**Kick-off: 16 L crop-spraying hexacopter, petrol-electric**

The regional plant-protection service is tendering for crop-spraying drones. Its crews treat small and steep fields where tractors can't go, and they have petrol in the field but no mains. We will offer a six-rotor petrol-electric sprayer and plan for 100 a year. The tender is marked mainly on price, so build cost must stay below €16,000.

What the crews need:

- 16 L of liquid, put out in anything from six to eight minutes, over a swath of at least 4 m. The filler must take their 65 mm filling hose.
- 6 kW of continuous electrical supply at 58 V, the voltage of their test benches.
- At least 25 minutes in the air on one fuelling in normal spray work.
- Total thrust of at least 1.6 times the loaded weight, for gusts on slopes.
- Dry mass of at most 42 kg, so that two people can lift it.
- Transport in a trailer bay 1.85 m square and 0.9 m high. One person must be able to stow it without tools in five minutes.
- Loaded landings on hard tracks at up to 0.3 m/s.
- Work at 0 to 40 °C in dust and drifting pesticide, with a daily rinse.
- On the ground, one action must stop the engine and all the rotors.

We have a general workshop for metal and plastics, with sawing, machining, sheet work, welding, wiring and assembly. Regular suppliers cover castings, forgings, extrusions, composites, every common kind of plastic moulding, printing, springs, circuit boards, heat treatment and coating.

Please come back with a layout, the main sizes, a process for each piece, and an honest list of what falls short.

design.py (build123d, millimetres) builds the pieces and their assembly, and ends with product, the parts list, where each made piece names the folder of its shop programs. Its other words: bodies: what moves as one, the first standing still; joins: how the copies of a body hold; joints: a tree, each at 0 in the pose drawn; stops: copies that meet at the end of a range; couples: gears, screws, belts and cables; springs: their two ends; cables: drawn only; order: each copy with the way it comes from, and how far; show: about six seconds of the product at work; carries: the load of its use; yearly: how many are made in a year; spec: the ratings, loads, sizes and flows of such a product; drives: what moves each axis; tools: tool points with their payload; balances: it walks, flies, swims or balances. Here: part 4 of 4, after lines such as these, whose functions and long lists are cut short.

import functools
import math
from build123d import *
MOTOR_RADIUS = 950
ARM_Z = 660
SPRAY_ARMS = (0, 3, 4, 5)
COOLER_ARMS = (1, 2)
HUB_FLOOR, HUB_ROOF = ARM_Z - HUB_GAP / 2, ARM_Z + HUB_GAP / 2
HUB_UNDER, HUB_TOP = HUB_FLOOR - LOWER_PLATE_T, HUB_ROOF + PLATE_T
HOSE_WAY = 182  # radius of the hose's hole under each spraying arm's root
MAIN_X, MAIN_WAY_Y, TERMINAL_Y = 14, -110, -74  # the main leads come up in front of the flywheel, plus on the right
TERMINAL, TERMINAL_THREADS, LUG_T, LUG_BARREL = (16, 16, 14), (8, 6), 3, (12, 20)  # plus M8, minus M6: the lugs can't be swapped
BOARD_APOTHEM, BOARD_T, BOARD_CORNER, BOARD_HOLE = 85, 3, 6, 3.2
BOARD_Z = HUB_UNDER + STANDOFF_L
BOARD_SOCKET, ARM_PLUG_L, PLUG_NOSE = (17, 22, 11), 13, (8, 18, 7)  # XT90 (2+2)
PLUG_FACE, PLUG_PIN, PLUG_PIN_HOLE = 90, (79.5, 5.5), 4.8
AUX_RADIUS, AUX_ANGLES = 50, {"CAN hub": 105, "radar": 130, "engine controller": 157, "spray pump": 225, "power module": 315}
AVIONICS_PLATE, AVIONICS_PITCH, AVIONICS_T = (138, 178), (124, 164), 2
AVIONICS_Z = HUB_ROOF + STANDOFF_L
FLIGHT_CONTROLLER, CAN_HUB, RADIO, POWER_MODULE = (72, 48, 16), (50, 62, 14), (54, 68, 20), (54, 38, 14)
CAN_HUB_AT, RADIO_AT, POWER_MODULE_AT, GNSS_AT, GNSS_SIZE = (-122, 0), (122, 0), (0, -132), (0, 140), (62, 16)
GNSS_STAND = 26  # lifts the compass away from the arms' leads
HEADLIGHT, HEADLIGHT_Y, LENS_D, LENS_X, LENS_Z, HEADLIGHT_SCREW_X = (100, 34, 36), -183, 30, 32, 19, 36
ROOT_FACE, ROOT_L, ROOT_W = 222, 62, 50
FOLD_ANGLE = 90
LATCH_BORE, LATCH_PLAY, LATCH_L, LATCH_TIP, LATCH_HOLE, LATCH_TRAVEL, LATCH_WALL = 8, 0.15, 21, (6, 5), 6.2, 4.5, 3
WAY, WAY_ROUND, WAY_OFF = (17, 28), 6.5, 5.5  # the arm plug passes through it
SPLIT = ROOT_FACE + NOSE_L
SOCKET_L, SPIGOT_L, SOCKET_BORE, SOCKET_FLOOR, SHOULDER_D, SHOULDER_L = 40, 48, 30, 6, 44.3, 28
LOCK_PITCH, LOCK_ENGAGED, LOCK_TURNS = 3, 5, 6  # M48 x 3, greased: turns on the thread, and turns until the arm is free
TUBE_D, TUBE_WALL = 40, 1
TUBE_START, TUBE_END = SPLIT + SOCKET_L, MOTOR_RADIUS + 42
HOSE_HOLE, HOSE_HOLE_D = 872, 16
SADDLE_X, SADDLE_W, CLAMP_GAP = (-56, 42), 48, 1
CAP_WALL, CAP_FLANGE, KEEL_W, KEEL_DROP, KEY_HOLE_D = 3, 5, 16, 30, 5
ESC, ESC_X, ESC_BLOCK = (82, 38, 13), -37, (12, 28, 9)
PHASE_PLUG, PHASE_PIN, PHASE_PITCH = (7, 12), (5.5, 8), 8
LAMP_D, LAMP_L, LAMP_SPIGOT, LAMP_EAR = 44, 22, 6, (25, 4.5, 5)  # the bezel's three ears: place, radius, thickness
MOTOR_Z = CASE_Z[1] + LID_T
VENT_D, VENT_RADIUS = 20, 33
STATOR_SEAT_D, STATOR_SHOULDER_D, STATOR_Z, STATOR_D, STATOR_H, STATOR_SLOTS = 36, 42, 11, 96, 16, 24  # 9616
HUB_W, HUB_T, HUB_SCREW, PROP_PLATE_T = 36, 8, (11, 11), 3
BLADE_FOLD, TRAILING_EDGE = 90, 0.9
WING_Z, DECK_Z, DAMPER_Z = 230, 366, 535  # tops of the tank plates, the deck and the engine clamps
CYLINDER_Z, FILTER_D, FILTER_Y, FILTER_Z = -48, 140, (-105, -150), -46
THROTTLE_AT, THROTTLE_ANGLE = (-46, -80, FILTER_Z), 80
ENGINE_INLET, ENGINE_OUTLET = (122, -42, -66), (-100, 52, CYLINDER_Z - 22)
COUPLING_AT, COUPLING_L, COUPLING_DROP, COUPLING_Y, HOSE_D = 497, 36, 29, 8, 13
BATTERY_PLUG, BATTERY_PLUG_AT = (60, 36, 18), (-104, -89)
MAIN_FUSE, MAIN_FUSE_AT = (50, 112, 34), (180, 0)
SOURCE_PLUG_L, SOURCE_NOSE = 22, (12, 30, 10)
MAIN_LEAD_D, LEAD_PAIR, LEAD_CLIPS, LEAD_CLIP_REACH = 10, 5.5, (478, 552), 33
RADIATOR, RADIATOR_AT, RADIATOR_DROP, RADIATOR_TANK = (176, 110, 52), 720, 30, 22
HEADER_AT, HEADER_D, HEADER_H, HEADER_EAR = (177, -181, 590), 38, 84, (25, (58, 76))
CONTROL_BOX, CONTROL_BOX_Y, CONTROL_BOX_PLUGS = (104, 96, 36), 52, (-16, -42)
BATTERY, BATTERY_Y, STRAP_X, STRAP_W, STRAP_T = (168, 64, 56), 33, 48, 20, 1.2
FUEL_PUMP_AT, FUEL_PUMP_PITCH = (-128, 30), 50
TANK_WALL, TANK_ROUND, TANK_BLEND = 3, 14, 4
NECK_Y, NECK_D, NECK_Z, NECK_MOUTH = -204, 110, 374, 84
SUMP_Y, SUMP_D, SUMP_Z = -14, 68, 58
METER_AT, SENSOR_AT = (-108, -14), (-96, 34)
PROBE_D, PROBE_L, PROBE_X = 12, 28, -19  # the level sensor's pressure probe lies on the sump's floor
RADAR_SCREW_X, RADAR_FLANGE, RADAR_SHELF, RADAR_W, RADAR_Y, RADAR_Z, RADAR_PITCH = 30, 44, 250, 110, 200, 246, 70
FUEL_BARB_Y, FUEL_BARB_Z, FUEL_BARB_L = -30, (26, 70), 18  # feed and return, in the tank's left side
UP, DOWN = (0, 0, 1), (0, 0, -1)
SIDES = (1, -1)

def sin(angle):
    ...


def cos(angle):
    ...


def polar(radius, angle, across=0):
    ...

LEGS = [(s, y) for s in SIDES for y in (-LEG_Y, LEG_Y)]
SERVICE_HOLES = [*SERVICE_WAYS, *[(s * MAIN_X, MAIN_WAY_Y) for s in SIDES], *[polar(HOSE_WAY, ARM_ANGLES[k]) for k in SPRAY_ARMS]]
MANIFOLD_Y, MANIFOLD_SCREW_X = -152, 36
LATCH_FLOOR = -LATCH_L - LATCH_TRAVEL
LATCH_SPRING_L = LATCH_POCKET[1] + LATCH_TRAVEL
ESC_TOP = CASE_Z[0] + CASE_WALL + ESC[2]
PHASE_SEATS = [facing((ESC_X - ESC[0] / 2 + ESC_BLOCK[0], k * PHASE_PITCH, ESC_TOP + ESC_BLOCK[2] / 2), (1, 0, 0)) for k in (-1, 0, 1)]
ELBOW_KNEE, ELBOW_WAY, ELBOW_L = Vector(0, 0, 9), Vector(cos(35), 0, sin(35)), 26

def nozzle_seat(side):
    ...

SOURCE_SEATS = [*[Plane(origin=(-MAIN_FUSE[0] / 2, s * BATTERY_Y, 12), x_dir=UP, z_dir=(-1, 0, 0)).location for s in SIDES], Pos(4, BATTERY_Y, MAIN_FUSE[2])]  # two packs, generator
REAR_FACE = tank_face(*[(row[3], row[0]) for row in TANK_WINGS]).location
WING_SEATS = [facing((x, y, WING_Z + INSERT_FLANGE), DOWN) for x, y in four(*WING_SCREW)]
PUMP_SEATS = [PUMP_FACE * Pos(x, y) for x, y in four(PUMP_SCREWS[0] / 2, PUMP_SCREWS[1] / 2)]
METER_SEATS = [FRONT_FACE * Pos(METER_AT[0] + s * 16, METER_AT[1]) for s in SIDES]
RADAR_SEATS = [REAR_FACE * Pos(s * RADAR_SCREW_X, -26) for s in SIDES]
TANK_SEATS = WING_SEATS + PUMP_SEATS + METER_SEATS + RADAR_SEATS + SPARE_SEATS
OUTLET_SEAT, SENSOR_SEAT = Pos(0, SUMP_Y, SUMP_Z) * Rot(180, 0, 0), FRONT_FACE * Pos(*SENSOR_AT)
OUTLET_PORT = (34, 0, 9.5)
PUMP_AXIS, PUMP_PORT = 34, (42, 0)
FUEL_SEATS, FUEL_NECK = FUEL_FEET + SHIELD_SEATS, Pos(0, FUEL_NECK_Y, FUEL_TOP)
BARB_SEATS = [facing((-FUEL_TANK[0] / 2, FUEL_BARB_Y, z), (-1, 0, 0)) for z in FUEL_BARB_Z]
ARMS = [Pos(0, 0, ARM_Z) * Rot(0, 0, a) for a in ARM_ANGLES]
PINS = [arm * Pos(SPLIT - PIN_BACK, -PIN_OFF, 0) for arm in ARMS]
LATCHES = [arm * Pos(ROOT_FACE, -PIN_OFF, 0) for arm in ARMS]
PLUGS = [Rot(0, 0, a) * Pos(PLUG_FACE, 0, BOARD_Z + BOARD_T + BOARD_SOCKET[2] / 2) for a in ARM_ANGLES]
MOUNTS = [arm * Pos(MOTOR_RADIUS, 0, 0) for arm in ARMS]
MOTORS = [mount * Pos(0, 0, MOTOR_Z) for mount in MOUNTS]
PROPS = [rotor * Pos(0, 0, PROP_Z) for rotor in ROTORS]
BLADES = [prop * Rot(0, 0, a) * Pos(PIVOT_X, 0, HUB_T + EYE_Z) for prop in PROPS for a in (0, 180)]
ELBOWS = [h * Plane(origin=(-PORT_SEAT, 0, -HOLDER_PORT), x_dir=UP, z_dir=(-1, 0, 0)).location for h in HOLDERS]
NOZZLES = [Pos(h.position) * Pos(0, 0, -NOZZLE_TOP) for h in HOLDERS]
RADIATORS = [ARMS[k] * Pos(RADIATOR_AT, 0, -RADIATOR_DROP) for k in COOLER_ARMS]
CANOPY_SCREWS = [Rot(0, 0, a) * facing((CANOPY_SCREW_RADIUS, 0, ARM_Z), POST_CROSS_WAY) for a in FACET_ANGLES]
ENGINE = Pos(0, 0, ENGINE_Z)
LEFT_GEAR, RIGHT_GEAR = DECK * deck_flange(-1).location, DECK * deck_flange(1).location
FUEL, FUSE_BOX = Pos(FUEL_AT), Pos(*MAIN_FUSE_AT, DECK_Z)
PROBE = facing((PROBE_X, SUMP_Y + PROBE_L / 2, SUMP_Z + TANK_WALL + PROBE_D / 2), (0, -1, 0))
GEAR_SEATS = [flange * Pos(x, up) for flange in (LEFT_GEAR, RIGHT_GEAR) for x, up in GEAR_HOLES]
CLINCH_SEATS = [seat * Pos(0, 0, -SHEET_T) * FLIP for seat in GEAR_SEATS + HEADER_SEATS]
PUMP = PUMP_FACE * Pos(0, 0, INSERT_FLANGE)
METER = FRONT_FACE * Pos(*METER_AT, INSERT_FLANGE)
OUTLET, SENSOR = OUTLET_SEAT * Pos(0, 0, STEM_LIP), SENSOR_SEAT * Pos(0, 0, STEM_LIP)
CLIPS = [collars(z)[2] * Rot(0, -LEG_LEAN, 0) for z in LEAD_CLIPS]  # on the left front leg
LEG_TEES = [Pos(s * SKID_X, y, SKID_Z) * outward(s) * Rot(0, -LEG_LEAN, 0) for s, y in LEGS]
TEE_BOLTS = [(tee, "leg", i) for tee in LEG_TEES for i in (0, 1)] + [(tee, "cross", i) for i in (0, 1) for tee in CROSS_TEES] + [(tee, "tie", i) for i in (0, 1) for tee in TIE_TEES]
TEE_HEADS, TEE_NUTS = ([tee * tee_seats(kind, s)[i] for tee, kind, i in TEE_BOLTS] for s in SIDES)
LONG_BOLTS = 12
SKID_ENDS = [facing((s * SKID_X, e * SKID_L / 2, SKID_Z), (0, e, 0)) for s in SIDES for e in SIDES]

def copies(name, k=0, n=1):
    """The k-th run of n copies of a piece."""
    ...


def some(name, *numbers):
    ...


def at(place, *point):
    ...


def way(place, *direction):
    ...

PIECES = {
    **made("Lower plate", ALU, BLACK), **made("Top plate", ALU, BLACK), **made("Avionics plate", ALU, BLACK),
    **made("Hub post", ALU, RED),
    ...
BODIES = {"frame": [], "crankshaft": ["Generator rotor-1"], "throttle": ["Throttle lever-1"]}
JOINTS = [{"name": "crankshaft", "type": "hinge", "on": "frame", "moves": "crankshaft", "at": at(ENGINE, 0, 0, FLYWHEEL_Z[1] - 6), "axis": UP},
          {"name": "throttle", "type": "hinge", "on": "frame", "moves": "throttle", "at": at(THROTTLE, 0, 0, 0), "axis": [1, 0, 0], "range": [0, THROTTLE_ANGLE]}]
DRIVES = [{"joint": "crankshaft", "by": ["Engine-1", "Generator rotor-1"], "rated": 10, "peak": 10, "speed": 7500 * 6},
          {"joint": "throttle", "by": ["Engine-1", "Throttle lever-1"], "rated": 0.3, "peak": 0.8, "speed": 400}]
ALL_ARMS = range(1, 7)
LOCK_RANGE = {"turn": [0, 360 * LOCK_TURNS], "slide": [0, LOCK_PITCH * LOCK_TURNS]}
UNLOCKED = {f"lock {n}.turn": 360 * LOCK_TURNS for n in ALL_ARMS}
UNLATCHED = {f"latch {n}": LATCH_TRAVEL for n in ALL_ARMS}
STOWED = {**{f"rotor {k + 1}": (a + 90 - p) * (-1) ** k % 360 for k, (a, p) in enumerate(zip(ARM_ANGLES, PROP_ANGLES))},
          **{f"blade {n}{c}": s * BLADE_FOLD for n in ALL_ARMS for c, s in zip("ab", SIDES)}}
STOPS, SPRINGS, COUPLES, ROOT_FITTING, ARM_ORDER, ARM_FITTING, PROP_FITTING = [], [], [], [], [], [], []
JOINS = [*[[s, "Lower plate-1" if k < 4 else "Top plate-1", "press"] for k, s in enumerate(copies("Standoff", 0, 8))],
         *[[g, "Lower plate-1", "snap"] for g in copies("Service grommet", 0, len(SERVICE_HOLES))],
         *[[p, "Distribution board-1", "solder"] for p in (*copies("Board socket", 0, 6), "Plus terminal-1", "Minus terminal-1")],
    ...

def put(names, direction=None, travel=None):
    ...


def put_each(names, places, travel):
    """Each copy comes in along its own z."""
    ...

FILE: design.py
for k, arm in enumerate(ARMS):
    n = k + 1
    out, across = way(arm, 1, 0, 0), way(arm, 0, 1, 0)
    back = way(arm, -1, 0, 0)
    blades = copies("Blade CW" if k % 2 else "Blade CCW", k // 2, 2)
    outer, inner = copies("Bearing outer ring", k, 2), copies("Bearing inner ring", k, 2)
    BODIES[f"arm {n}"] = [f"{p}-{n}" for p in ("Arm socket", "Fold bush", "Lock ring", "Arm tube", "Motor mount", "Clamp cap", "Motor controller", "Mount lid", "Navigation lamp", "Motor base", "Bearing cover", "Stator dowel", "Stator")]
    BODIES[f"arm {n}"] += copies("Tube screw", k, 2) + copies("Clamp screw", k, 4) + copies("Lid screw", k, 2) + copies("Motor screw", k, 4) + outer + [f"Lead grommet-{n}", f"Keel screw-{n}"] + copies("Phase plug", k, 3)
    BODIES[f"latch {n}"] = [f"Fold latch-{n}", f"Latch screw-{n}"]
    BODIES[f"lock {n}"] = [f"Lock sleeve-{n}"]
    BODIES[f"rotor {n}"] = [f"{p}-{n}" for p in ("Shim", "Magnet ring", "Motor bell", "Motor shaft", "Shaft clip", "Propeller hub", "Propeller plate")]
    BODIES[f"rotor {n}"] += inner + copies("Propeller screw", k, 4) + copies("Pivot screw", k, 2) + copies("Pivot spacer", k, 2) + copies("Blade washer", k, 4) + copies("Wave washer", k, 2)
    # The latch holds the arm open and folded; the sleeve makes the open arm rigid for flight.
    # Each arm folds past its neighbour's place, so all six are first swung part of the way.
    JOINTS += [{"name": f"fold {n}", "type": "hinge", "on": "frame", "moves": f"arm {n}", "at": at(PINS[k], 0, 0, 0), "axis": DOWN, "range": [0, FOLD_ANGLE],
                "after": {**UNLOCKED, **UNLATCHED, **STOWED, **{f"fold {i}": 60 for i in ALL_ARMS if i != n}}, "holds_by": [f"Fold latch-{n}", f"Arm socket-{n}"]},
               {"name": f"latch {n}", "type": "slide", "on": "frame", "moves": f"latch {n}", "at": at(LATCHES[k], -LATCH_L / 2, 0, 0), "axis": back, "range": [0, LATCH_TRAVEL]},
               {"name": f"lock {n}", "type": "turn-slide", "on": f"arm {n}", "moves": f"lock {n}", "at": at(arm, SPLIT + SHOULDER_L, 0, 0), "axis": out, "range": LOCK_RANGE,
                "holds_by": [f"Lock ring-{n}", f"Lock sleeve-{n}"]},
               {"name": f"rotor {n}", "type": "hinge", "on": f"arm {n}", "moves": f"rotor {n}", "at": at(MOTORS[k], 0, 0, STATOR_Z), "axis": DOWN if k % 2 else UP}]
    # The sleeve turns and slides on the socket, and folds with it; the root's thread leads it.
    COUPLES += [{"follows": f"lock {n}.slide", "drive": f"lock {n}.turn", "ratio": LOCK_PITCH / 360, "between": [f"Lock sleeve-{n}", f"Arm root-{n}"]}]
    DRIVES += [{"joint": f"rotor {n}", "by": [f"Stator-{n}", f"Magnet ring-{n}"], "rated": 3.8, "peak": 7.5, "speed": 4100 * 6}]
    STOPS += [{"joint": f"fold {n}", "at": angle, "between": [f"{piece}-{n}", f"Arm root-{n}"]} for angle, piece in ((0, "Arm socket"), (FOLD_ANGLE, "Lock sleeve"))]
    STOPS += [{"joint": f"lock {n}.turn", "at": 0, "between": [f"Lock sleeve-{n}", f"Arm socket-{n}"]}]
    STOPS += [{"joint": f"latch {n}", "at": travel, "between": [f"Fold latch-{n}", f"{piece}-{n}"]} for travel, piece in ((0, "Arm socket"), (LATCH_TRAVEL, "Arm root"))]
    SPRINGS += [{"copy": f"Latch spring-{n}", "from": ["frame", at(LATCHES[k], LATCH_FLOOR, 0, 0)], "to": [f"latch {n}", at(LATCHES[k], LATCH_FLOOR + LATCH_SPRING_L, 0, 0)]}]
    washers = copies("Blade washer", k, 4)
    for j, letter in enumerate("ab"):  # friction keeps a blade where it is put, and spinning pulls it straight
        BODIES[f"blade {n}{letter}"] = [blades[j]]
        JOINTS += [{"name": f"blade {n}{letter}", "type": "hinge", "on": f"rotor {n}", "moves": f"blade {n}{letter}", "at": at(BLADES[2 * k + j], 0, 0, 0), "axis": UP, "range": [-BLADE_FOLD, BLADE_FOLD],
                    "holds_by": [washers[2 * j + 1], blades[j]]}]
    JOINS += [[f"{a}-{n}", f"{b}-{n}", how] for a, b, how in (
        ("Fold pin", "Arm root", "press"), ("Fold bush", "Arm socket", "press"), ("Arm socket", "Arm tube", "glue"), ("Motor mount", "Arm tube", "clamp"), ("Clamp cap", "Arm tube", "clamp"),
        ("Motor controller", "Motor mount", "glue"), ("Navigation lamp", "Arm tube", "glue"), ("Stator dowel", "Motor base", "press"), ("Stator", "Motor base", "glue"),
        ("Magnet ring", "Motor bell", "glue"), ("Motor shaft", "Motor bell", "press"), ("Shaft clip", "Motor shaft", "snap"))]
    JOINS += [[p, f"Motor controller-{n}", "press"] for p in copies("Phase plug", k, 3)]  # its sprung contact grips
    JOINS += [[f"Lead grommet-{n}", f"Mount lid-{n}", "snap"]] + [[o, f"Motor base-{n}", "press"] for o in outer]
    JOINS += [[i, f"Motor shaft-{n}", "press"] for i in inner]  # a push fit between the clip and a shim that is chosen to suit
    extras = []
    if k in SPRAY_ARMS:
        j = SPRAY_ARMS.index(k)
        m, caps = j + 1, copies("Nozzle cap", j, 2)
        BODIES[f"arm {n}"] += [f"{p}-{m}" for p in ("Rod holder", "Hose elbow", "Drop rod", "Nozzle body")] + caps + copies("Holder screw", j, 2)
        JOINS += [[f"Drop rod-{m}", f"{p}-{m}", "glue"] for p in ("Rod holder", "Nozzle body")]
        PROP_FITTING += [put(f"Rod holder-{m}", DOWN, 20), put(copies("Holder screw", j, 2), DOWN, 70), put(f"Hose elbow-{m}", back, 12), put(f"Drop rod-{m}", DOWN, 25), put([f"Nozzle body-{m}", *caps], DOWN, 25)]
    else:
        j = COOLER_ARMS.index(k)
        clamps = copies("Radiator clamp", j, 2)
        BODIES[f"arm {n}"] += [f"Radiator-{j + 1}", f"Hose coupling-{j + 1}"] + clamps + copies("Hose tie", j, 2) + copies("Radiator clamp screw", j, 2) + copies("Radiator screw", j, 4)
        JOINS += [[c, f"Arm tube-{n}", "clamp"] for c in (*clamps, f"Hose coupling-{j + 1}")]
        JOINS += [[t, f"Arm tube-{n}", "tie"] for t in copies("Hose tie", j, 2)]
        PROP_FITTING += [{"put": copies("Hose tie", j, 2), "in_place": "tied"}]
        extras = [put(f"Hose coupling-{j + 1}", out, 520), put(clamps[0], out, 360), put(clamps[1], out, 260), put(copies("Radiator clamp screw", j, 2), across, 25), put(f"Radiator-{j + 1}", DOWN, 20), put(copies("Radiator screw", j, 4), UP, 20)]
    ARM_FITTING += [
        {"group": f"bell {n}", "steps": [put(f"Motor bell-{n}"), put(f"Motor shaft-{n}", UP, 55), put(f"Magnet ring-{n}", DOWN, 10), put(f"Shim-{n}", DOWN, 50)]},
        {"group": f"motor {n}", "steps": [put(f"Motor base-{n}"), put([outer[0], inner[0]], DOWN, 15), put([outer[1], inner[1]], UP, 15), put(f"Stator dowel-{n}", DOWN, 30), put(f"Stator-{n}", UP, 30),
                                          put(f"@bell {n}", UP, 50), put(f"Shaft clip-{n}", back, 25), put(f"Bearing cover-{n}", DOWN, 20)]},
        {"group": f"power unit {n}", "steps": [put(f"Motor mount-{n}"), put(f"Motor controller-{n}", UP, 35), {"put": copies("Phase plug", k, 3), "path": [way(arm, 10, 0, 0), [0, 0, 25]]},
                                               put(f"Mount lid-{n}", UP, 10), put(f"Lead grommet-{n}", UP, 10),
                                               put(f"@motor {n}", UP, 20), put(copies("Motor screw", k, 4), DOWN, 70), put(copies("Lid screw", k, 2), UP, 12)]},
        {"group": f"socket {n}", "steps": [put(f"Arm socket-{n}"), put(f"Fold bush-{n}", UP, 35), put(f"Lock ring-{n}", out, 70)]},
        put(f"@socket {n}", out, 30), put(f"Fold pin-{n}", UP, 45), put(f"Lock sleeve-{n}", out, 120), put(f"Arm tube-{n}", out, 60),
        put(f"Tube screw-{2 * k + 1}", UP, 12), put(f"Tube screw-{2 * k + 2}", DOWN, 12), *extras,
        put(f"@power unit {n}", UP, 25), put(f"Clamp cap-{n}", DOWN, 25), put(f"Keel screw-{n}", DOWN, 15), put(copies("Clamp screw", k, 4), DOWN, 45), put(f"Navigation lamp-{n}", out, 15)]
    ROOT_FITTING += [{"group": f"root {n}", "steps": [put(f"Arm root-{n}"), put(f"Latch spring-{n}", out, 55), put(f"Fold latch-{n}", out, 50), put(f"Latch screw-{n}", DOWN, 40)]}, put(f"@root {n}", UP, 20)]
    ARM_ORDER += [put(f"Propeller hub-{n}", UP, 15), put(copies("Pivot spacer", k, 2), UP, 15), put(washers[::2], UP, 20), put(blades, UP, 25), put(washers[1::2], UP, 15),
                  put(copies("Wave washer", k, 2), UP, 15), put(f"Propeller plate-{n}", UP, 15), put(copies("Pivot screw", k, 2), UP, 30), put(copies("Propeller screw", k, 4), UP, 35)]

LEG_WAYS = [way(tee, 0, 0, -1) for tee in LEG_TEES]
FRONT, REAR, RIGHT, LEFT = (0, -1, 0), (0, 1, 0), (1, 0, 0), (-1, 0, 0)
TEE_BOLT_NAMES = copies("Long tee bolt", 0, LONG_BOLTS) + copies("Short tee bolt", 0, len(TEE_BOLTS) - LONG_BOLTS)


def fit_leg(k):
    """The leg in its socket, then its collars from the top down: each is located by its screw before it is pinched."""
    side, along = (0, -LEGS[k][0], 0), LEG_WAYS[k]
    steps = [put(f"Leg-{k + 1}", along, 45), put(f"Locating screw-{k + 13}", side, 15), put(f"Pinch screw-{k + 1}", side, 20)]
    for level, collar in enumerate((f"Engine clamp-{k + 1}", f"Leg clamp-{k + 1}", f"Leg clamp-{k + 5}")):
        if k == 2 and level < 2:
            steps += [put(f"Lead clip-{2 - level}", along, 620)]
        steps += [put(collar, along, 620), put(f"Locating screw-{4 * level + k + 1}", side, 15), put(f"Pinch screw-{4 * level + k + 5}", side, 20)]
    return steps


def tee_bolts(*numbers):
    return [step for i in numbers for step in (put(TEE_BOLT_NAMES[i - 1], way(TEE_HEADS[i - 1], 0, 0, 1), 45), put(f"Tee nut-{i}", way(TEE_NUTS[i - 1], 0, 0, 1), 12))]


ORDER = [
    put("Lower plate-1"), put(copies("Standoff", 0, 4), DOWN, 12), put(copies("Service grommet", 0, len(SERVICE_HOLES)), UP, 10),
    *ROOT_FITTING, put(copies("Hub post", 0, 5), UP, 10),
    {"group": "header bracket", "steps": [put("Header bracket-1"), put(some("Clinch nut", 5, 6), REAR, 8)]},
    put(["Headlight-1", *copies("Headlight lens", 0, 2)], UP, 10), put("@header bracket", DOWN, 60), put(copies("Lower screw", 0, 30), DOWN, 15),
    put(some("Bracket screw", 3, 4), DOWN, 15), put("Bracket nut-3", UP, 15), put("Manifold-1", DOWN, 10), put(copies("Manifold screw", 0, 2), UP, 12),
    put(copies("Leg socket", 0, 4), DOWN, 10), put(copies("Socket screw", 0, 12), UP, 20),
    {"group": "top", "steps": [put("Top plate-1"), put(copies("Standoff", 1, 4), DOWN, 12)]}, put("@top", UP, 10), put(copies("Top screw", 0, 29), UP, 15),
    {"group": "generator", "steps": [put(["Engine-1", "Generator rotor-1", "Air filter-1", "Silencer-1", "Throttle lever-1"]), *[{"put": [f"Engine carrier-{i}"], "path": [[0, s * 17, 0], [0, 0, 60]]} for i, s in zip((1, 2), SIDES)],
                                     put(copies("Carrier screw", 0, 8), UP, 20), put("Damper guard-1", LEFT, 300), put(copies("Damper", 0, 4), DOWN, 40), put(copies("Damper nut", 0, 4), UP, 15)]},
    # The hub lies on its back, with the generator on a packing block. The two legs whose screws face inward go in first, while a driver has room.
    put("@generator", DOWN, 600), *[step for k in (1, 2, 0, 3) for step in fit_leg(k)], put(copies("Damper screw", 0, 4), DOWN, 28),
    {"group": "fuel", "steps": [put("Fuel tank-1"), *put_each(copies("Tank insert", 0, len(TANK_SEATS + FUEL_SEATS))[len(TANK_SEATS):], FUEL_SEATS, 14), put(copies("Fuel barb", 0, 2), LEFT, 25), put("Fuel cradle-1", DOWN, 10),
                                put(some("Shelf screw", 3, 4, 5, 6), DOWN, 12), put("Fuel neck-1", UP, 10), put("Fuel cap-1", UP, 25), put("Heat shield-1", FRONT, 60), put(copies("Shield screw", 0, 2), FRONT, 12)]},
    {"group": "deck", "steps": [put("Deck-1"), *put_each(copies("Clinch nut", 0, 4), CLINCH_SEATS, 8), put("Fuel pump-1", UP, 10), put(copies("Fuel pump screw", 0, 2), DOWN, 12),
                                put("@fuel", UP, 60), put(some("Bracket screw", 1, 2), DOWN, 15), put(some("Bracket nut", 1, 2), UP, 15),
                                put("Battery-1", UP, 10), put("Battery-2", UP, 10), put(["Battery plug-1", "Main fuse-1"], UP, 10),
                                put(some("Source plug", 1, 2), LEFT, 14), put("Source plug-3", UP, 14), {"put": copies("Battery strap", 0, 2), "in_place": "tied"}]},
    put("@deck", DOWN, 450), put(copies("Plate screw", 0, 4), DOWN, 15),
    *put_each([["Engine controller-1", "Stop button-1"], "Water pump-1"], [LEFT_GEAR, RIGHT_GEAR], 80), *put_each(copies("Gear screw", 0, 4), GEAR_SEATS, 55),
    {"group": "tank", "steps": [put("Spray tank-1"), *put_each(copies("Tank insert", 0, len(TANK_SEATS)), TANK_SEATS, 14),
                                {"put": ["Level probe-1"], "path": [[0, 0, SENSOR_SEAT.position.Z - PROBE.position.Z], [SENSOR_AT[0] - PROBE_X, 0, 0], [0, -160, 0]]},
                                *put_each(copies("Tank grommet", 0, 2), [OUTLET_SEAT, SENSOR_SEAT], 10), put("Tank outlet-1", DOWN, 30),
                                *put_each(["Level sensor-1", "Spray pump-1", "Flow meter-1", "Radar bracket-1"], [SENSOR_SEAT, PUMP, METER, REAR_FACE], 25), put(copies("Tank plate", 0, 2), DOWN, 10),
                                *put_each(copies("Tank screw", 0, 10), WING_SEATS + PUMP_SEATS + METER_SEATS, 15), *put_each(some("Shelf screw", 1, 2), RADAR_SEATS, 12),
                                put("Radar-1", DOWN, 10), put(some("Shelf screw", 7, 8), UP, 12), put("Tank neck-1", UP, 10), put("Tank cap-1", UP, 30)]},
    put("@tank", DOWN, 420), put(copies("Plate screw", 1, 4), DOWN, 15),
    *[put(f"Leg tee-{k + 1}", LEG_WAYS[k], 40) for k in range(4)], put(copies("Skid", 0, 2), REAR, 640), *tee_bolts(*range(1, 9)),
    *[step for k, end in enumerate((FRONT, REAR)) for step in (
        {"group": f"cross {k + 1}", "steps": [put(f"Cross tube-{k + 1}"), put(f"Tie tee-{k + 1}", RIGHT, 330), put(f"Cross tee-{2 * k + 1}", RIGHT, 40), put(f"Cross tee-{2 * k + 2}", LEFT, 40),
                                             *tee_bolts(13 + 2 * k, 14 + 2 * k, 17 + k), *([] if k else [put("Tie tube-1", REAR, 40), *tee_bolts(19)])]},
        put(f"@cross {k + 1}", end, 450))],
    *tee_bolts(9, 10, 11, 12, 20),
    *put_each(copies("Foam sleeve", 0, 4), SKID_ENDS, 160), *put_each(copies("Skid plug", 0, 4), SKID_ENDS, 20),
    *ARM_FITTING, *PROP_FITTING,
    {"group": "board", "steps": [put("Distribution board-1"), put([*copies("Board socket", 0, 6), "Plus terminal-1", "Minus terminal-1"], UP, 10)]}, put("@board", UP, 60), put(copies("Board screw", 0, 4), UP, 10),
    *[{"put": [f"Arm plug-{k + 1}"], "path": [way(plug, 10, 0, 0), [0, 0, 14], way(plug, -30, 0, 0), [0, 0, 50]]} for k, plug in enumerate(PLUGS)],
    {"put": ["Plus lug-1", "Minus lug-1"], "path": [[0, 0, 22], [0, 40, 0], [0, 0, 60]]}, put(["Plus screw-1", "Minus screw-1"], UP, 40),
    put("Avionics plate-1", UP, 10), put(copies("Board screw", 1, 4), UP, 10), put(["Flight controller-1", "CAN hub-1", "Radio-1", "Power module-1", "Satellite receiver-1"], UP, 10),
    *put_each(copies("Canopy cushion", 0, 5), CANOPY_SCREWS, 20), put("Canopy-1", UP, 130), *put_each(copies("Canopy screw", 0, 5), CANOPY_SCREWS, 20),
    put("Header tank-1", FRONT, 10), put(copies("Header screw", 0, 2), FRONT, 50),
    *ARM_ORDER,
]


def cable(d, finish, *stations):
    """Stations are (body, point, direction); without a direction the cable runs on smoothly between its neighbours."""
    points = [Vector(*station[1]) for station in stations]
    through = []
    for i, (body, point, direction) in enumerate(stations):
        direction = Vector(*direction) if direction else (points[i + 1] - points[i]).normalized() + (points[i] - points[i - 1]).normalized()
        through.append([body, [round(v, 2) for v in point], [round(v, 4) for v in direction.normalized()]])
    return {"d": d, "finish": finish, "through": through}


def via(x, y, z, direction=None):
    return "frame", (x, y, z), direction


def on(body, place, point, direction=None):
    return body, at(place, *point), direction and way(place, *direction)


def backward(stations):
    return [(body, point, direction and [-v for v in direction]) for body, point, direction in stations[::-1]]


# Rail 58 V: the generator's rectifier (105 A, 16 mm2, 150 A fuse) and two 7S packs in series (350 A at most, 25 mm2, 300 A fuse) plug
#   into the fuse box. From there one 25 mm2 pair runs through the battery plug (the main switch) and up the left front leg to the
#   board's two terminals. The board, laid out for 306 A, feeds each motor controller (21 A in a loaded hover, 50 A at full thrust;
#   arm plug, two 4 mm2 leads and a CAN pair in the tube; three 6 mm2 phase leads, 80 A at the peak, with bullet plugs; 12 V to the
#   lamp), and through fuses the spray pump (2 A), the power module (1 A) and the engine controller (3 A).
# Hover takes 130 A with a full tank and 81 A with an empty one. The packs help until about 8 L are sprayed, which costs them about
#   1 Ah of their 10, and are charged again during the rest of the load. Full thrust takes 306 A for seconds, 201 A of it from the packs.
# The phase plugs are pushed home while the motor and its lid are held just above the case. A lead of several cores is one cable
# Rail 12 V, 10 A: from the engine controller to ignition, injector, throttle servo, water pump and fuel pump.
# Rails 12 V and 5 V, 40 W: from the power module to headlight and flight controller, and on to radio, satellite receiver and CAN hub.
# CAN runs from the hub to the board, and from there to the motor controllers, pump, engine controller and radar; flow meter and
#   level sensor go to the hub's inputs. The rotors have neither brakes nor encoders.
# Stop: in flight the radio's switch cuts the ignition and leaves the rotors on the packs; disarming stops all six controllers. The handset's
#   guarded stop switch does both at once, except while the radar reads over 1 m and the aircraft leans less than 40 degrees. On the
#   ground the stop button shorts the ignition and, by a wire of its own, opens the safety input without which no rotor runs. Pulling
#   the battery plug parts both sources from all drives and from the engine controller.
RED_LEAD, BLACK_LEAD, GREY_LEAD = "#b3201c rubber", "black rubber", "#55585c rubber"
CLEAR_HOSE, PINK_HOSE, BLUE_HOSE, FUEL_HOSE = "#c4ccd4 plastic", "#e79aa8 rubber", "#14286e rubber", "#b9a63c rubber"
BOARD_TOP, PLUG_END, PLUG_Z = BOARD_Z + BOARD_T, PLUG_FACE + ARM_PLUG_L, BOARD_Z + BOARD_T + BOARD_SOCKET[2] / 2 - ARM_Z
ESC_END, ESC_MIDDLE = ESC_X + ESC[0] / 2, ESC_TOP - ESC[2] / 2
COIL_START, COIL_PITCH, COIL_TURNS, COIL_R = 400, 100, 3, 9


def slack(k, y, z):
    """Leads and hose lie in a loose coil in the tube, which gives the 40 mm that the fold draws out."""
    body, arm = f"arm {k + 1}", ARMS[k]
    coil = [on(body, arm, (COIL_START + COIL_PITCH * a / 360, y + COIL_R * cos(a), z + COIL_R * sin(a)), (COIL_PITCH / 2 / math.pi, -COIL_R * sin(a), COIL_R * cos(a)))
            for a in range(0, 360 * COIL_TURNS + 1, 120)]
    return [on(body, arm, (TUBE_START + SPIGOT_L + 4, WAY_OFF / 2 + y, z), RIGHT), *coil, on(body, arm, (COIL_START + COIL_PITCH * (COIL_TURNS + 0.6), y, z), RIGHT)]


CABLES = []
for k, (arm, mount) in enumerate(zip(ARMS, MOUNTS)):
    body = f"arm {k + 1}"
    for d, finish, y, z in ((4.5, RED_LEAD, -3, 3.2), (4.5, BLACK_LEAD, 3, 3.2), (2.5, GREY_LEAD, 0, 7)):
        CABLES.append(cable(d, finish, on("frame", arm, (PLUG_END, 1.8 * y, PLUG_Z + z - 3.2), RIGHT), on("frame", arm, (ROOT_FACE - ROOT_L - 4, WAY_OFF + y, z), RIGHT),
                            on("frame", arm, (SPLIT - 12, WAY_OFF + y, z), RIGHT), on(body, arm, (SPLIT + 12, WAY_OFF + y, z), RIGHT), *slack(k, y, z),
                            on(body, mount, (10, y, z), RIGHT), on(body, mount, (28 - z, y, 18), UP), on(body, mount, (ESC_END, y, ESC_MIDDLE + 5 - z), LEFT)))
    for seat, (x, y) in zip(PHASE_SEATS, [polar(3, a) for a in (-120, 0, 120)]):
        CABLES.append(cable(5, BLACK_LEAD, on(body, mount * seat, (0, 0, PHASE_PLUG[1]), UP), *[on(body, mount, (x - VENT_RADIUS, y, MOTOR_Z + z), UP) for z in (-1, STATOR_Z)]))
    CABLES.append(cable(1.6, GREY_LEAD, on(body, mount, (ESC_END, 8, ESC_MIDDLE), RIGHT), on(body, mount, (19, 8, 18), DOWN), on(body, mount, (TUBE_END - MOTOR_RADIUS - LAMP_SPIGOT, 7, -2), RIGHT)))

# spray: sump, pump, flow meter, manifold, and through the four arms to the rods
MANIFOLD_Z = HUB_UNDER - 12
for j, k in enumerate(SPRAY_ARMS):
    arm, body, side = ARMS[k], f"arm {k + 1}", 1 if k in (0, 5) else -1
    rise = at(arm, HOSE_WAY, 0, HUB_UNDER - ARM_Z - 2)
    if k in (0, 3):
        start = [via(side * 27, MANIFOLD_Y + 8, MANIFOLD_Z, (side, 0, 0)), via(side * 95, -144, 596), via(side * 168, -110, 600), via(rise[0], rise[1] - 30, rise[2] - 28, REAR)]
    else:
        start = [via(side * 27, MANIFOLD_Y - 8, MANIFOLD_Z, (side, 0, 0)), via(rise[0] - side * 25, rise[1], rise[2] - 22, (side, 0, -0.15))]
    CABLES.append(cable(8, CLEAR_HOSE, *start, via(*rise, UP), on("frame", arm, (HOSE_WAY + 26, WAY_OFF, -4.5), RIGHT), on("frame", arm, (SPLIT - 12, WAY_OFF, -4.5), RIGHT),
                        on(body, arm, (SPLIT + 12, WAY_OFF, -4.5), RIGHT), *slack(k, 0, -4.5), on(body, arm, (HOSE_HOLE - 40, 0, -4.5), RIGHT), on(body, arm, (HOSE_HOLE, 0, -TUBE_D / 2), (0.55, 0, -1)), on(body, arm, (MOTOR_RADIUS + SADDLE_X[0], 0, -KEEL_DROP - 4.5), (1, 0, -0.35)),
                        on(body, ELBOWS[j], ELBOW_KNEE + ELBOW_WAY * ELBOW_L, tuple(-ELBOW_WAY))))
PUMP_PORTS = [(s * PUMP_PORT[0], PUMP_PORT[1], PUMP_AXIS + 14) for s in SIDES]
CABLES += [
    cable(12, CLEAR_HOSE, on("frame", OUTLET, OUTLET_PORT, RIGHT), via(96, -50, 56), via(104, -135, 100), on("frame", PUMP, PUMP_PORTS[0], LEFT)),
    cable(8, BLACK_LEAD, on("frame", PUMP, PUMP_PORTS[1], LEFT), via(-98, -178, 178), on("frame", METER, (0, -40, 13), REAR)),
    cable(8, CLEAR_HOSE, on("frame", METER, (0, 36, 13), REAR), via(-108, -146, 346, UP), via(-74, -128, 377, RIGHT), via(40, -128, 376), via(80, -150, 420, UP), via(80, -160, 530, UP),
          via(30, MANIFOLD_Y - 8, 586, (-1, 0, 0.1)), via(0, MANIFOLD_Y - 8, HUB_UNDER - 20, UP))]


# coolant: engine, left radiator, right radiator, header tank, pump, engine
def cooler_hose(k, side):
    """From the engine bay out to the coupling, with a loop for the fold."""
    y, body = side * COUPLING_Y, f"arm {k + 1}"
    return [on("frame", ARMS[k], (288, y, -224), RIGHT), on("frame", ARMS[k], (332, y, -176), UP), on("frame", ARMS[k], (332, y, -100), UP),
            on(body, ARMS[k], (400, y, -COUPLING_DROP), RIGHT), on(body, ARMS[k], (COUPLING_AT - COUPLING_L / 2, y, -COUPLING_DROP), RIGHT)]


CABLES += [cable(HOSE_D, PINK_HOSE, on(f"arm {k + 1}", ARMS[k], (COUPLING_AT + COUPLING_L / 2, s * COUPLING_Y, -COUPLING_DROP), RIGHT),
                 on(f"arm {k + 1}", RADIATORS[j], (-4 - RADIATOR[0] / 2, s * 25, -RADIATOR[2] - 18), RIGHT)) for j, k in enumerate(COOLER_ARMS) for s in SIDES]
CABLES += [
    cable(HOSE_D, BLACK_LEAD, on("frame", ENGINE, ENGINE_OUTLET, REAR), via(-118, 150, 452), *cooler_hose(2, 1)),
    cable(HOSE_D, BLACK_LEAD, *backward(cooler_hose(2, -1)), via(-101, 168, 440), via(-40, 122, 446, RIGHT), via(40, 122, 446, RIGHT), via(101, 168, 440), *cooler_hose(1, 1)),
    cable(HOSE_D, BLACK_LEAD, *backward(cooler_hose(1, -1)), via(146, 184, 440), via(204, 112, 474), via(196, 0, 552), via(182, -92, 580), on("frame", Pos(HEADER_AT), (-8, 28, 8), (8, -28, 0))),
    cable(18, BLUE_HOSE, on("frame", Pos(HEADER_AT), (0, 0, -24), DOWN), via(186, -180, 480), via(222, -152, 420), on("frame", RIGHT_GEAR, (-86, 40, 34), RIGHT)),
    cable(HOSE_D, PINK_HOSE, on("frame", RIGHT_GEAR, (-53, 92, 20), REAR), via(178, -54, 492), on("frame", ENGINE, ENGINE_INLET, (-32, 22, 8)))]

# fuel: tank, pump, injector, and back
FEED, RETURN = (FUEL * seat for seat in BARB_SEATS)
CABLES += [
    cable(6, FUEL_HOSE, on("frame", FUEL, (10, 0, TANK_WALL + 3), LEFT), on("frame", FEED, (0, 0, -FUEL_BARB_L), UP)),
    cable(6, FUEL_HOSE, on("frame", FEED, (0, 0, FUEL_BARB_L), UP), via(FUEL_PUMP_AT[0], 168, 360, (0, -1, 0.4)), via(FUEL_PUMP_AT[0], FUEL_PUMP_AT[1] + 50, DECK_Z + 24, FRONT)),
    cable(6, FUEL_HOSE, via(FUEL_PUMP_AT[0], FUEL_PUMP_AT[1] - 54, DECK_Z + 24, FRONT), via(-100, -72, 420), via(-40, -80, 446), on("frame", ENGINE, (-10, THROTTLE_AT[1], FILTER_Z - 24), UP)),
    cable(6, FUEL_HOSE, on("frame", ENGINE, (10, THROTTLE_AT[1], FILTER_Z - 24), DOWN), via(-14, -52, 450), via(-80, 10, 440), via(-104, 100, 414), via(-124, 174, 396, REAR), on("frame", RETURN, (0, 0, FUEL_BARB_L), DOWN))]

# main leads: from the packs and the generator to the fuse box, and from there through the battery plug to the board
PACK_END, PACK_Z, (PLUG_X, PLUG_Y), PLUG_MID = BATTERY[0] / 2, DECK_Z + BATTERY[2] / 2, BATTERY_PLUG_AT, DECK_Z + BATTERY_PLUG[2] / 2
LUG_END = BOARD_TOP + TERMINAL[2] - LUG_BARREL[1]
for s, finish in zip(SIDES, (RED_LEAD, BLACK_LEAD)):
    apart = s * LEAD_PAIR
    CABLES += [cable(MAIN_LEAD_D, finish, via(PACK_END, e * BATTERY_Y + apart, PACK_Z + 2, RIGHT), on("frame", FUSE_BOX * seat, (0, apart, SOURCE_PLUG_L), DOWN)) for e, seat in zip(SIDES, SOURCE_SEATS)]
    CABLES += [
        cable(8, finish, on("frame", ENGINE, (20, 76 + apart, -84), DOWN), via(56, 72 + apart, 436, (1, -0.2, 0)), via(150, 38 + apart, 454, (1, -0.2, 0)), on("frame", FUSE_BOX * SOURCE_SEATS[2], (0, apart, SOURCE_PLUG_L), DOWN)),
        cable(MAIN_LEAD_D, finish, on("frame", FUSE_BOX, (apart - 12, -MAIN_FUSE[1] / 2, 26), FRONT), via(130, PLUG_Y - 4 - apart, DECK_Z + 24, LEFT), via(30, PLUG_Y - apart, PLUG_MID, LEFT),
              via(PLUG_X + BATTERY_PLUG[0] / 2, PLUG_Y - apart, PLUG_MID, LEFT)),
        cable(MAIN_LEAD_D, finish, via(PLUG_X - BATTERY_PLUG[0] / 2, PLUG_Y - apart, PLUG_MID, LEFT), via(-170 + 0.7 * apart, -110 - 0.7 * apart, 416, (-0.1, -0.3, 1)), *[on("frame", clip, (-apart, LEAD_CLIP_REACH, 0), UP) for clip in CLIPS],
              via(-96, -118, 590 - apart, (1, 0, 0.15)), via(s * 10 - 38, MAIN_WAY_Y - 2, 597 - apart, RIGHT), *[via(s * MAIN_X, MAIN_WAY_Y, z, UP) for z in (HUB_UNDER - 2, LUG_END)])]

# pumps, sensors and engine
AUX_PADS = {name: polar(AUX_RADIUS, angle) for name, angle in AUX_ANGLES.items()}


def to_board(name, way_x, way_y):
    """Up through a hole of the lower plate, over the arm plugs and down onto the board."""
    x, y = AUX_PADS[name]
    return [via(way_x, way_y, HUB_UNDER - 12, UP), via(way_x, way_y, BOARD_TOP + 4, UP), via((x + way_x) / 2, (y + way_y) / 2, HUB_ROOF - 10), via(x, y, BOARD_TOP, DOWN)]


def to_can_hub(y, way_x, way_y):
    return [via(way_x, way_y, HUB_UNDER - 12, UP), via(way_x, way_y, BOARD_TOP + 4, UP), via(-98, (y + 2 * way_y) / 3, HUB_ROOF - 17), via(-82, y, HUB_ROOF - 2, UP), via(CAN_HUB_AT[0] + CAN_HUB[0] / 2, y, HUB_TOP + 7, LEFT)]


BOX_TOP = [on("frame", LEFT_GEAR, (x, 100, 24), REAR) for x in CONTROL_BOX_PLUGS]
CABLES += [
    cable(5, BLACK_LEAD, on("frame", PUMP, (0, 29, 40), REAR), via(-40, -250, 196), via(-112, -186, 196), via(-196, -140, 172), via(-256, -116, 214), via(-216, -118, 374), via(-203, -88, 470), via(-172, -52, 546), *to_board("spray pump", -120, -38.3)),
    cable(2.5, BLACK_LEAD, on("frame", METER, (-11, 12, 13), LEFT), via(-150, -146, 330), via(-202, -128, 400), via(-208, -88, 474), via(-176, -47, 546), *to_can_hub(-19, -122.5, -34.5)),
    cable(2.5, BLACK_LEAD, on("frame", SENSOR, (0, 0, 10), UP), via(-108, -166, 356), via(-198, -134, 406), via(-211, -88, 478), via(-176, -43, 542), *to_can_hub(-12, -120, -32.4)),
    cable(3, BLACK_LEAD, on("frame", SENSOR, (0, 0, -20), DOWN), via(-84, -80, 290), via(-26, -44, 130), via(PROBE_X + 4, SUMP_Y - 23, 78, DOWN), on("frame", PROBE, (0, 0, PROBE_L), DOWN)),
    cable(3, GREY_LEAD, via(0, RADAR_Y, RADAR_Z - 29, DOWN), via(-60, 168, 170), via(-160, 110, 150), via(-244, 60, 214), via(-226, 63, 330), via(-186, 65, 384), via(-168, 56, 470), via(-146, 48, 572), *to_board("radar", -119, 39.4)),
    cable(5, BLACK_LEAD, BOX_TOP[1], via(-176, 36, 560), *to_board("engine controller", -121, 35.8)),
    cable(2.5, RED_LEAD, on("frame", LEFT_GEAR, (-62, 92, 24), REAR), via(-186, 52, 548), *to_can_hub(4, -119, 32.3)),
    cable(7, BLACK_LEAD, BOX_TOP[0], via(-186, 20, 496), via(-150, 24, 468), on("frame", ENGINE, (-54, 20, -82), RIGHT)),
    cable(5, BLACK_LEAD, on("frame", LEFT_GEAR, (0, 80, 30), RIGHT), via(-212, -30, 484), on("frame", ENGINE, (-156, 0, CYLINDER_Z), RIGHT)),
    cable(5, BLACK_LEAD, on("frame", LEFT_GEAR, (0, 66, 30), RIGHT), via(-196, -36, 456), via(-120, -40, 440), via(100, -36, 440), via(180, -14, 474), on("frame", ENGINE, (156, 0, CYLINDER_Z), LEFT)),
    cable(3, BLACK_LEAD, on("frame", LEFT_GEAR, (0, 52, 30), RIGHT), via(-232, -70, 430), via(-196, -66, 448), via(-120, -50, 434), via(120, -46, 434), via(196, 30, 452), via(240, 44, 430), on("frame", RIGHT_GEAR, (20, 40, 32), LEFT)),
    cable(3, BLACK_LEAD, on("frame", LEFT_GEAR, (-8, 86, 6), DOWN), via(-160, 10, 432), via(FUEL_PUMP_AT[0], FUEL_PUMP_AT[1] - 20, DECK_Z + 41, DOWN))]

# avionics
FC_Z, MODULE_Z, FC_END = AVIONICS_Z + AVIONICS_T + FLIGHT_CONTROLLER[2] / 2, HUB_TOP + 7, FLIGHT_CONTROLLER[0] / 2
POWER_MODULE_BACK = POWER_MODULE_AT[1] + POWER_MODULE[1] / 2
CABLES += [
    cable(3, GREY_LEAD, via(-FC_END, 12, FC_Z, LEFT), via(-66, 12, FC_Z, LEFT), via(CAN_HUB_AT[0] + CAN_HUB[0] / 2, 12, MODULE_Z, LEFT)),
    cable(3, GREY_LEAD, via(FC_END, 12, FC_Z, RIGHT), via(66, 14, FC_Z, RIGHT), via(RADIO_AT[0] - RADIO[0] / 2, 17, MODULE_Z + 3, RIGHT)),
    cable(3, RED_LEAD, via(FC_END, -12, FC_Z, RIGHT), via(68, -60, FC_Z, FRONT), via(60, -104, FC_Z - 2), via(POWER_MODULE[0] / 2, POWER_MODULE_AT[1] + 9, MODULE_Z, LEFT)),
    cable(3, BLACK_LEAD, via(0, FLIGHT_CONTROLLER[1] / 2, FC_Z, REAR), via(0, 82, FC_Z - 3, REAR), via(0, GNSS_AT[1] - GNSS_SIZE[0] / 2, MODULE_Z + GNSS_STAND, REAR)),
    cable(3, GREY_LEAD, via(CAN_HUB_AT[0] + CAN_HUB[0] / 2, 19, MODULE_Z, RIGHT), via(-72, 20, HUB_TOP - 1), via(-30, 42, HUB_ROOF - 8), via(*AUX_PADS["CAN hub"], BOARD_TOP, DOWN)),
    cable(4, RED_LEAD, via(6, POWER_MODULE_BACK, MODULE_Z, REAR), via(8, -88, HUB_ROOF - 1), via(28, -48, HUB_ROOF - 14), via(*AUX_PADS["power module"], BOARD_TOP, DOWN)),
    cable(3, BLACK_LEAD, via(-6, POWER_MODULE_BACK, MODULE_Z, REAR), via(-4, -94, HUB_ROOF - 2, DOWN), via(0, -118, HUB_FLOOR + 32), via(-6, HEADLIGHT_Y + HEADLIGHT[1] / 2, HUB_FLOOR + 20, FRONT))]

product = {
    "name": "Six-rotor petrol-electric crop sprayer, 16 L",
    "yearly": 100,
    "pieces": PIECES, "bodies": BODIES, "joins": JOINS, "joints": JOINTS, "stops": STOPS, "couples": COUPLES, "springs": SPRINGS, "drives": DRIVES, "cables": CABLES, "order": ORDER,
    "tools": [{"on": "Spray tank-1", "at": [0, -15, 220], "payload_kg": 16}],
    "balances": True,  # it flies
    "carries": [{"on": ["Spray tank-1"], "newtons": 160}],
    "show": [{"light": True, "move": {"crankshaft": 1080, "throttle": 60}, "seconds": 0.5},
             {"move": {"crankshaft": 6480, **{f"rotor {n}": 2160 for n in ALL_ARMS}}, "seconds": 3, "steady": True},
             {"move": {"throttle": 0, **UNLOCKED, **{j: 2160 + v for j, v in STOWED.items() if j.startswith("rotor")}}, "seconds": 0.8},
             {"move": {**UNLATCHED, **{j: v for j, v in STOWED.items() if j.startswith("blade")}}, "seconds": 0.8},
             {"move": {f"fold {n}": FOLD_ANGLE for n in ALL_ARMS}, "seconds": 1.5},
             {"move": dict.fromkeys(UNLATCHED, 0), "seconds": 0.3}],
    "spec": {"grams": 36800, "volts": 58, "watts": 6000,
             # Full thrust of one rotor, and the head of liquid in the vented tank at 2 g.
             "loads": [{"on": "Propeller hub-1", "newtons": 166, "way": UP, "at": at(PROPS[0], 0, 0, HUB_T)}, {"in": "Spray tank-1", "bar": 0.07}],
             "flows": [{"of": "water", "bar": 0.07, "in": [0, NECK_Y, NECK_Z], "out": at(OUTLET, OUTLET_PORT[0] - 2, *OUTLET_PORT[1:]), "bore": 7},
                       {"of": "water", "bar": 4.8, "in": at(ELBOWS[0], *(ELBOW_KNEE + ELBOW_WAY * (ELBOW_L - 2))), "out": at(NOZZLES[0] * nozzle_seat(1), 0, 0, 24), "bore": 1.2}]},
}
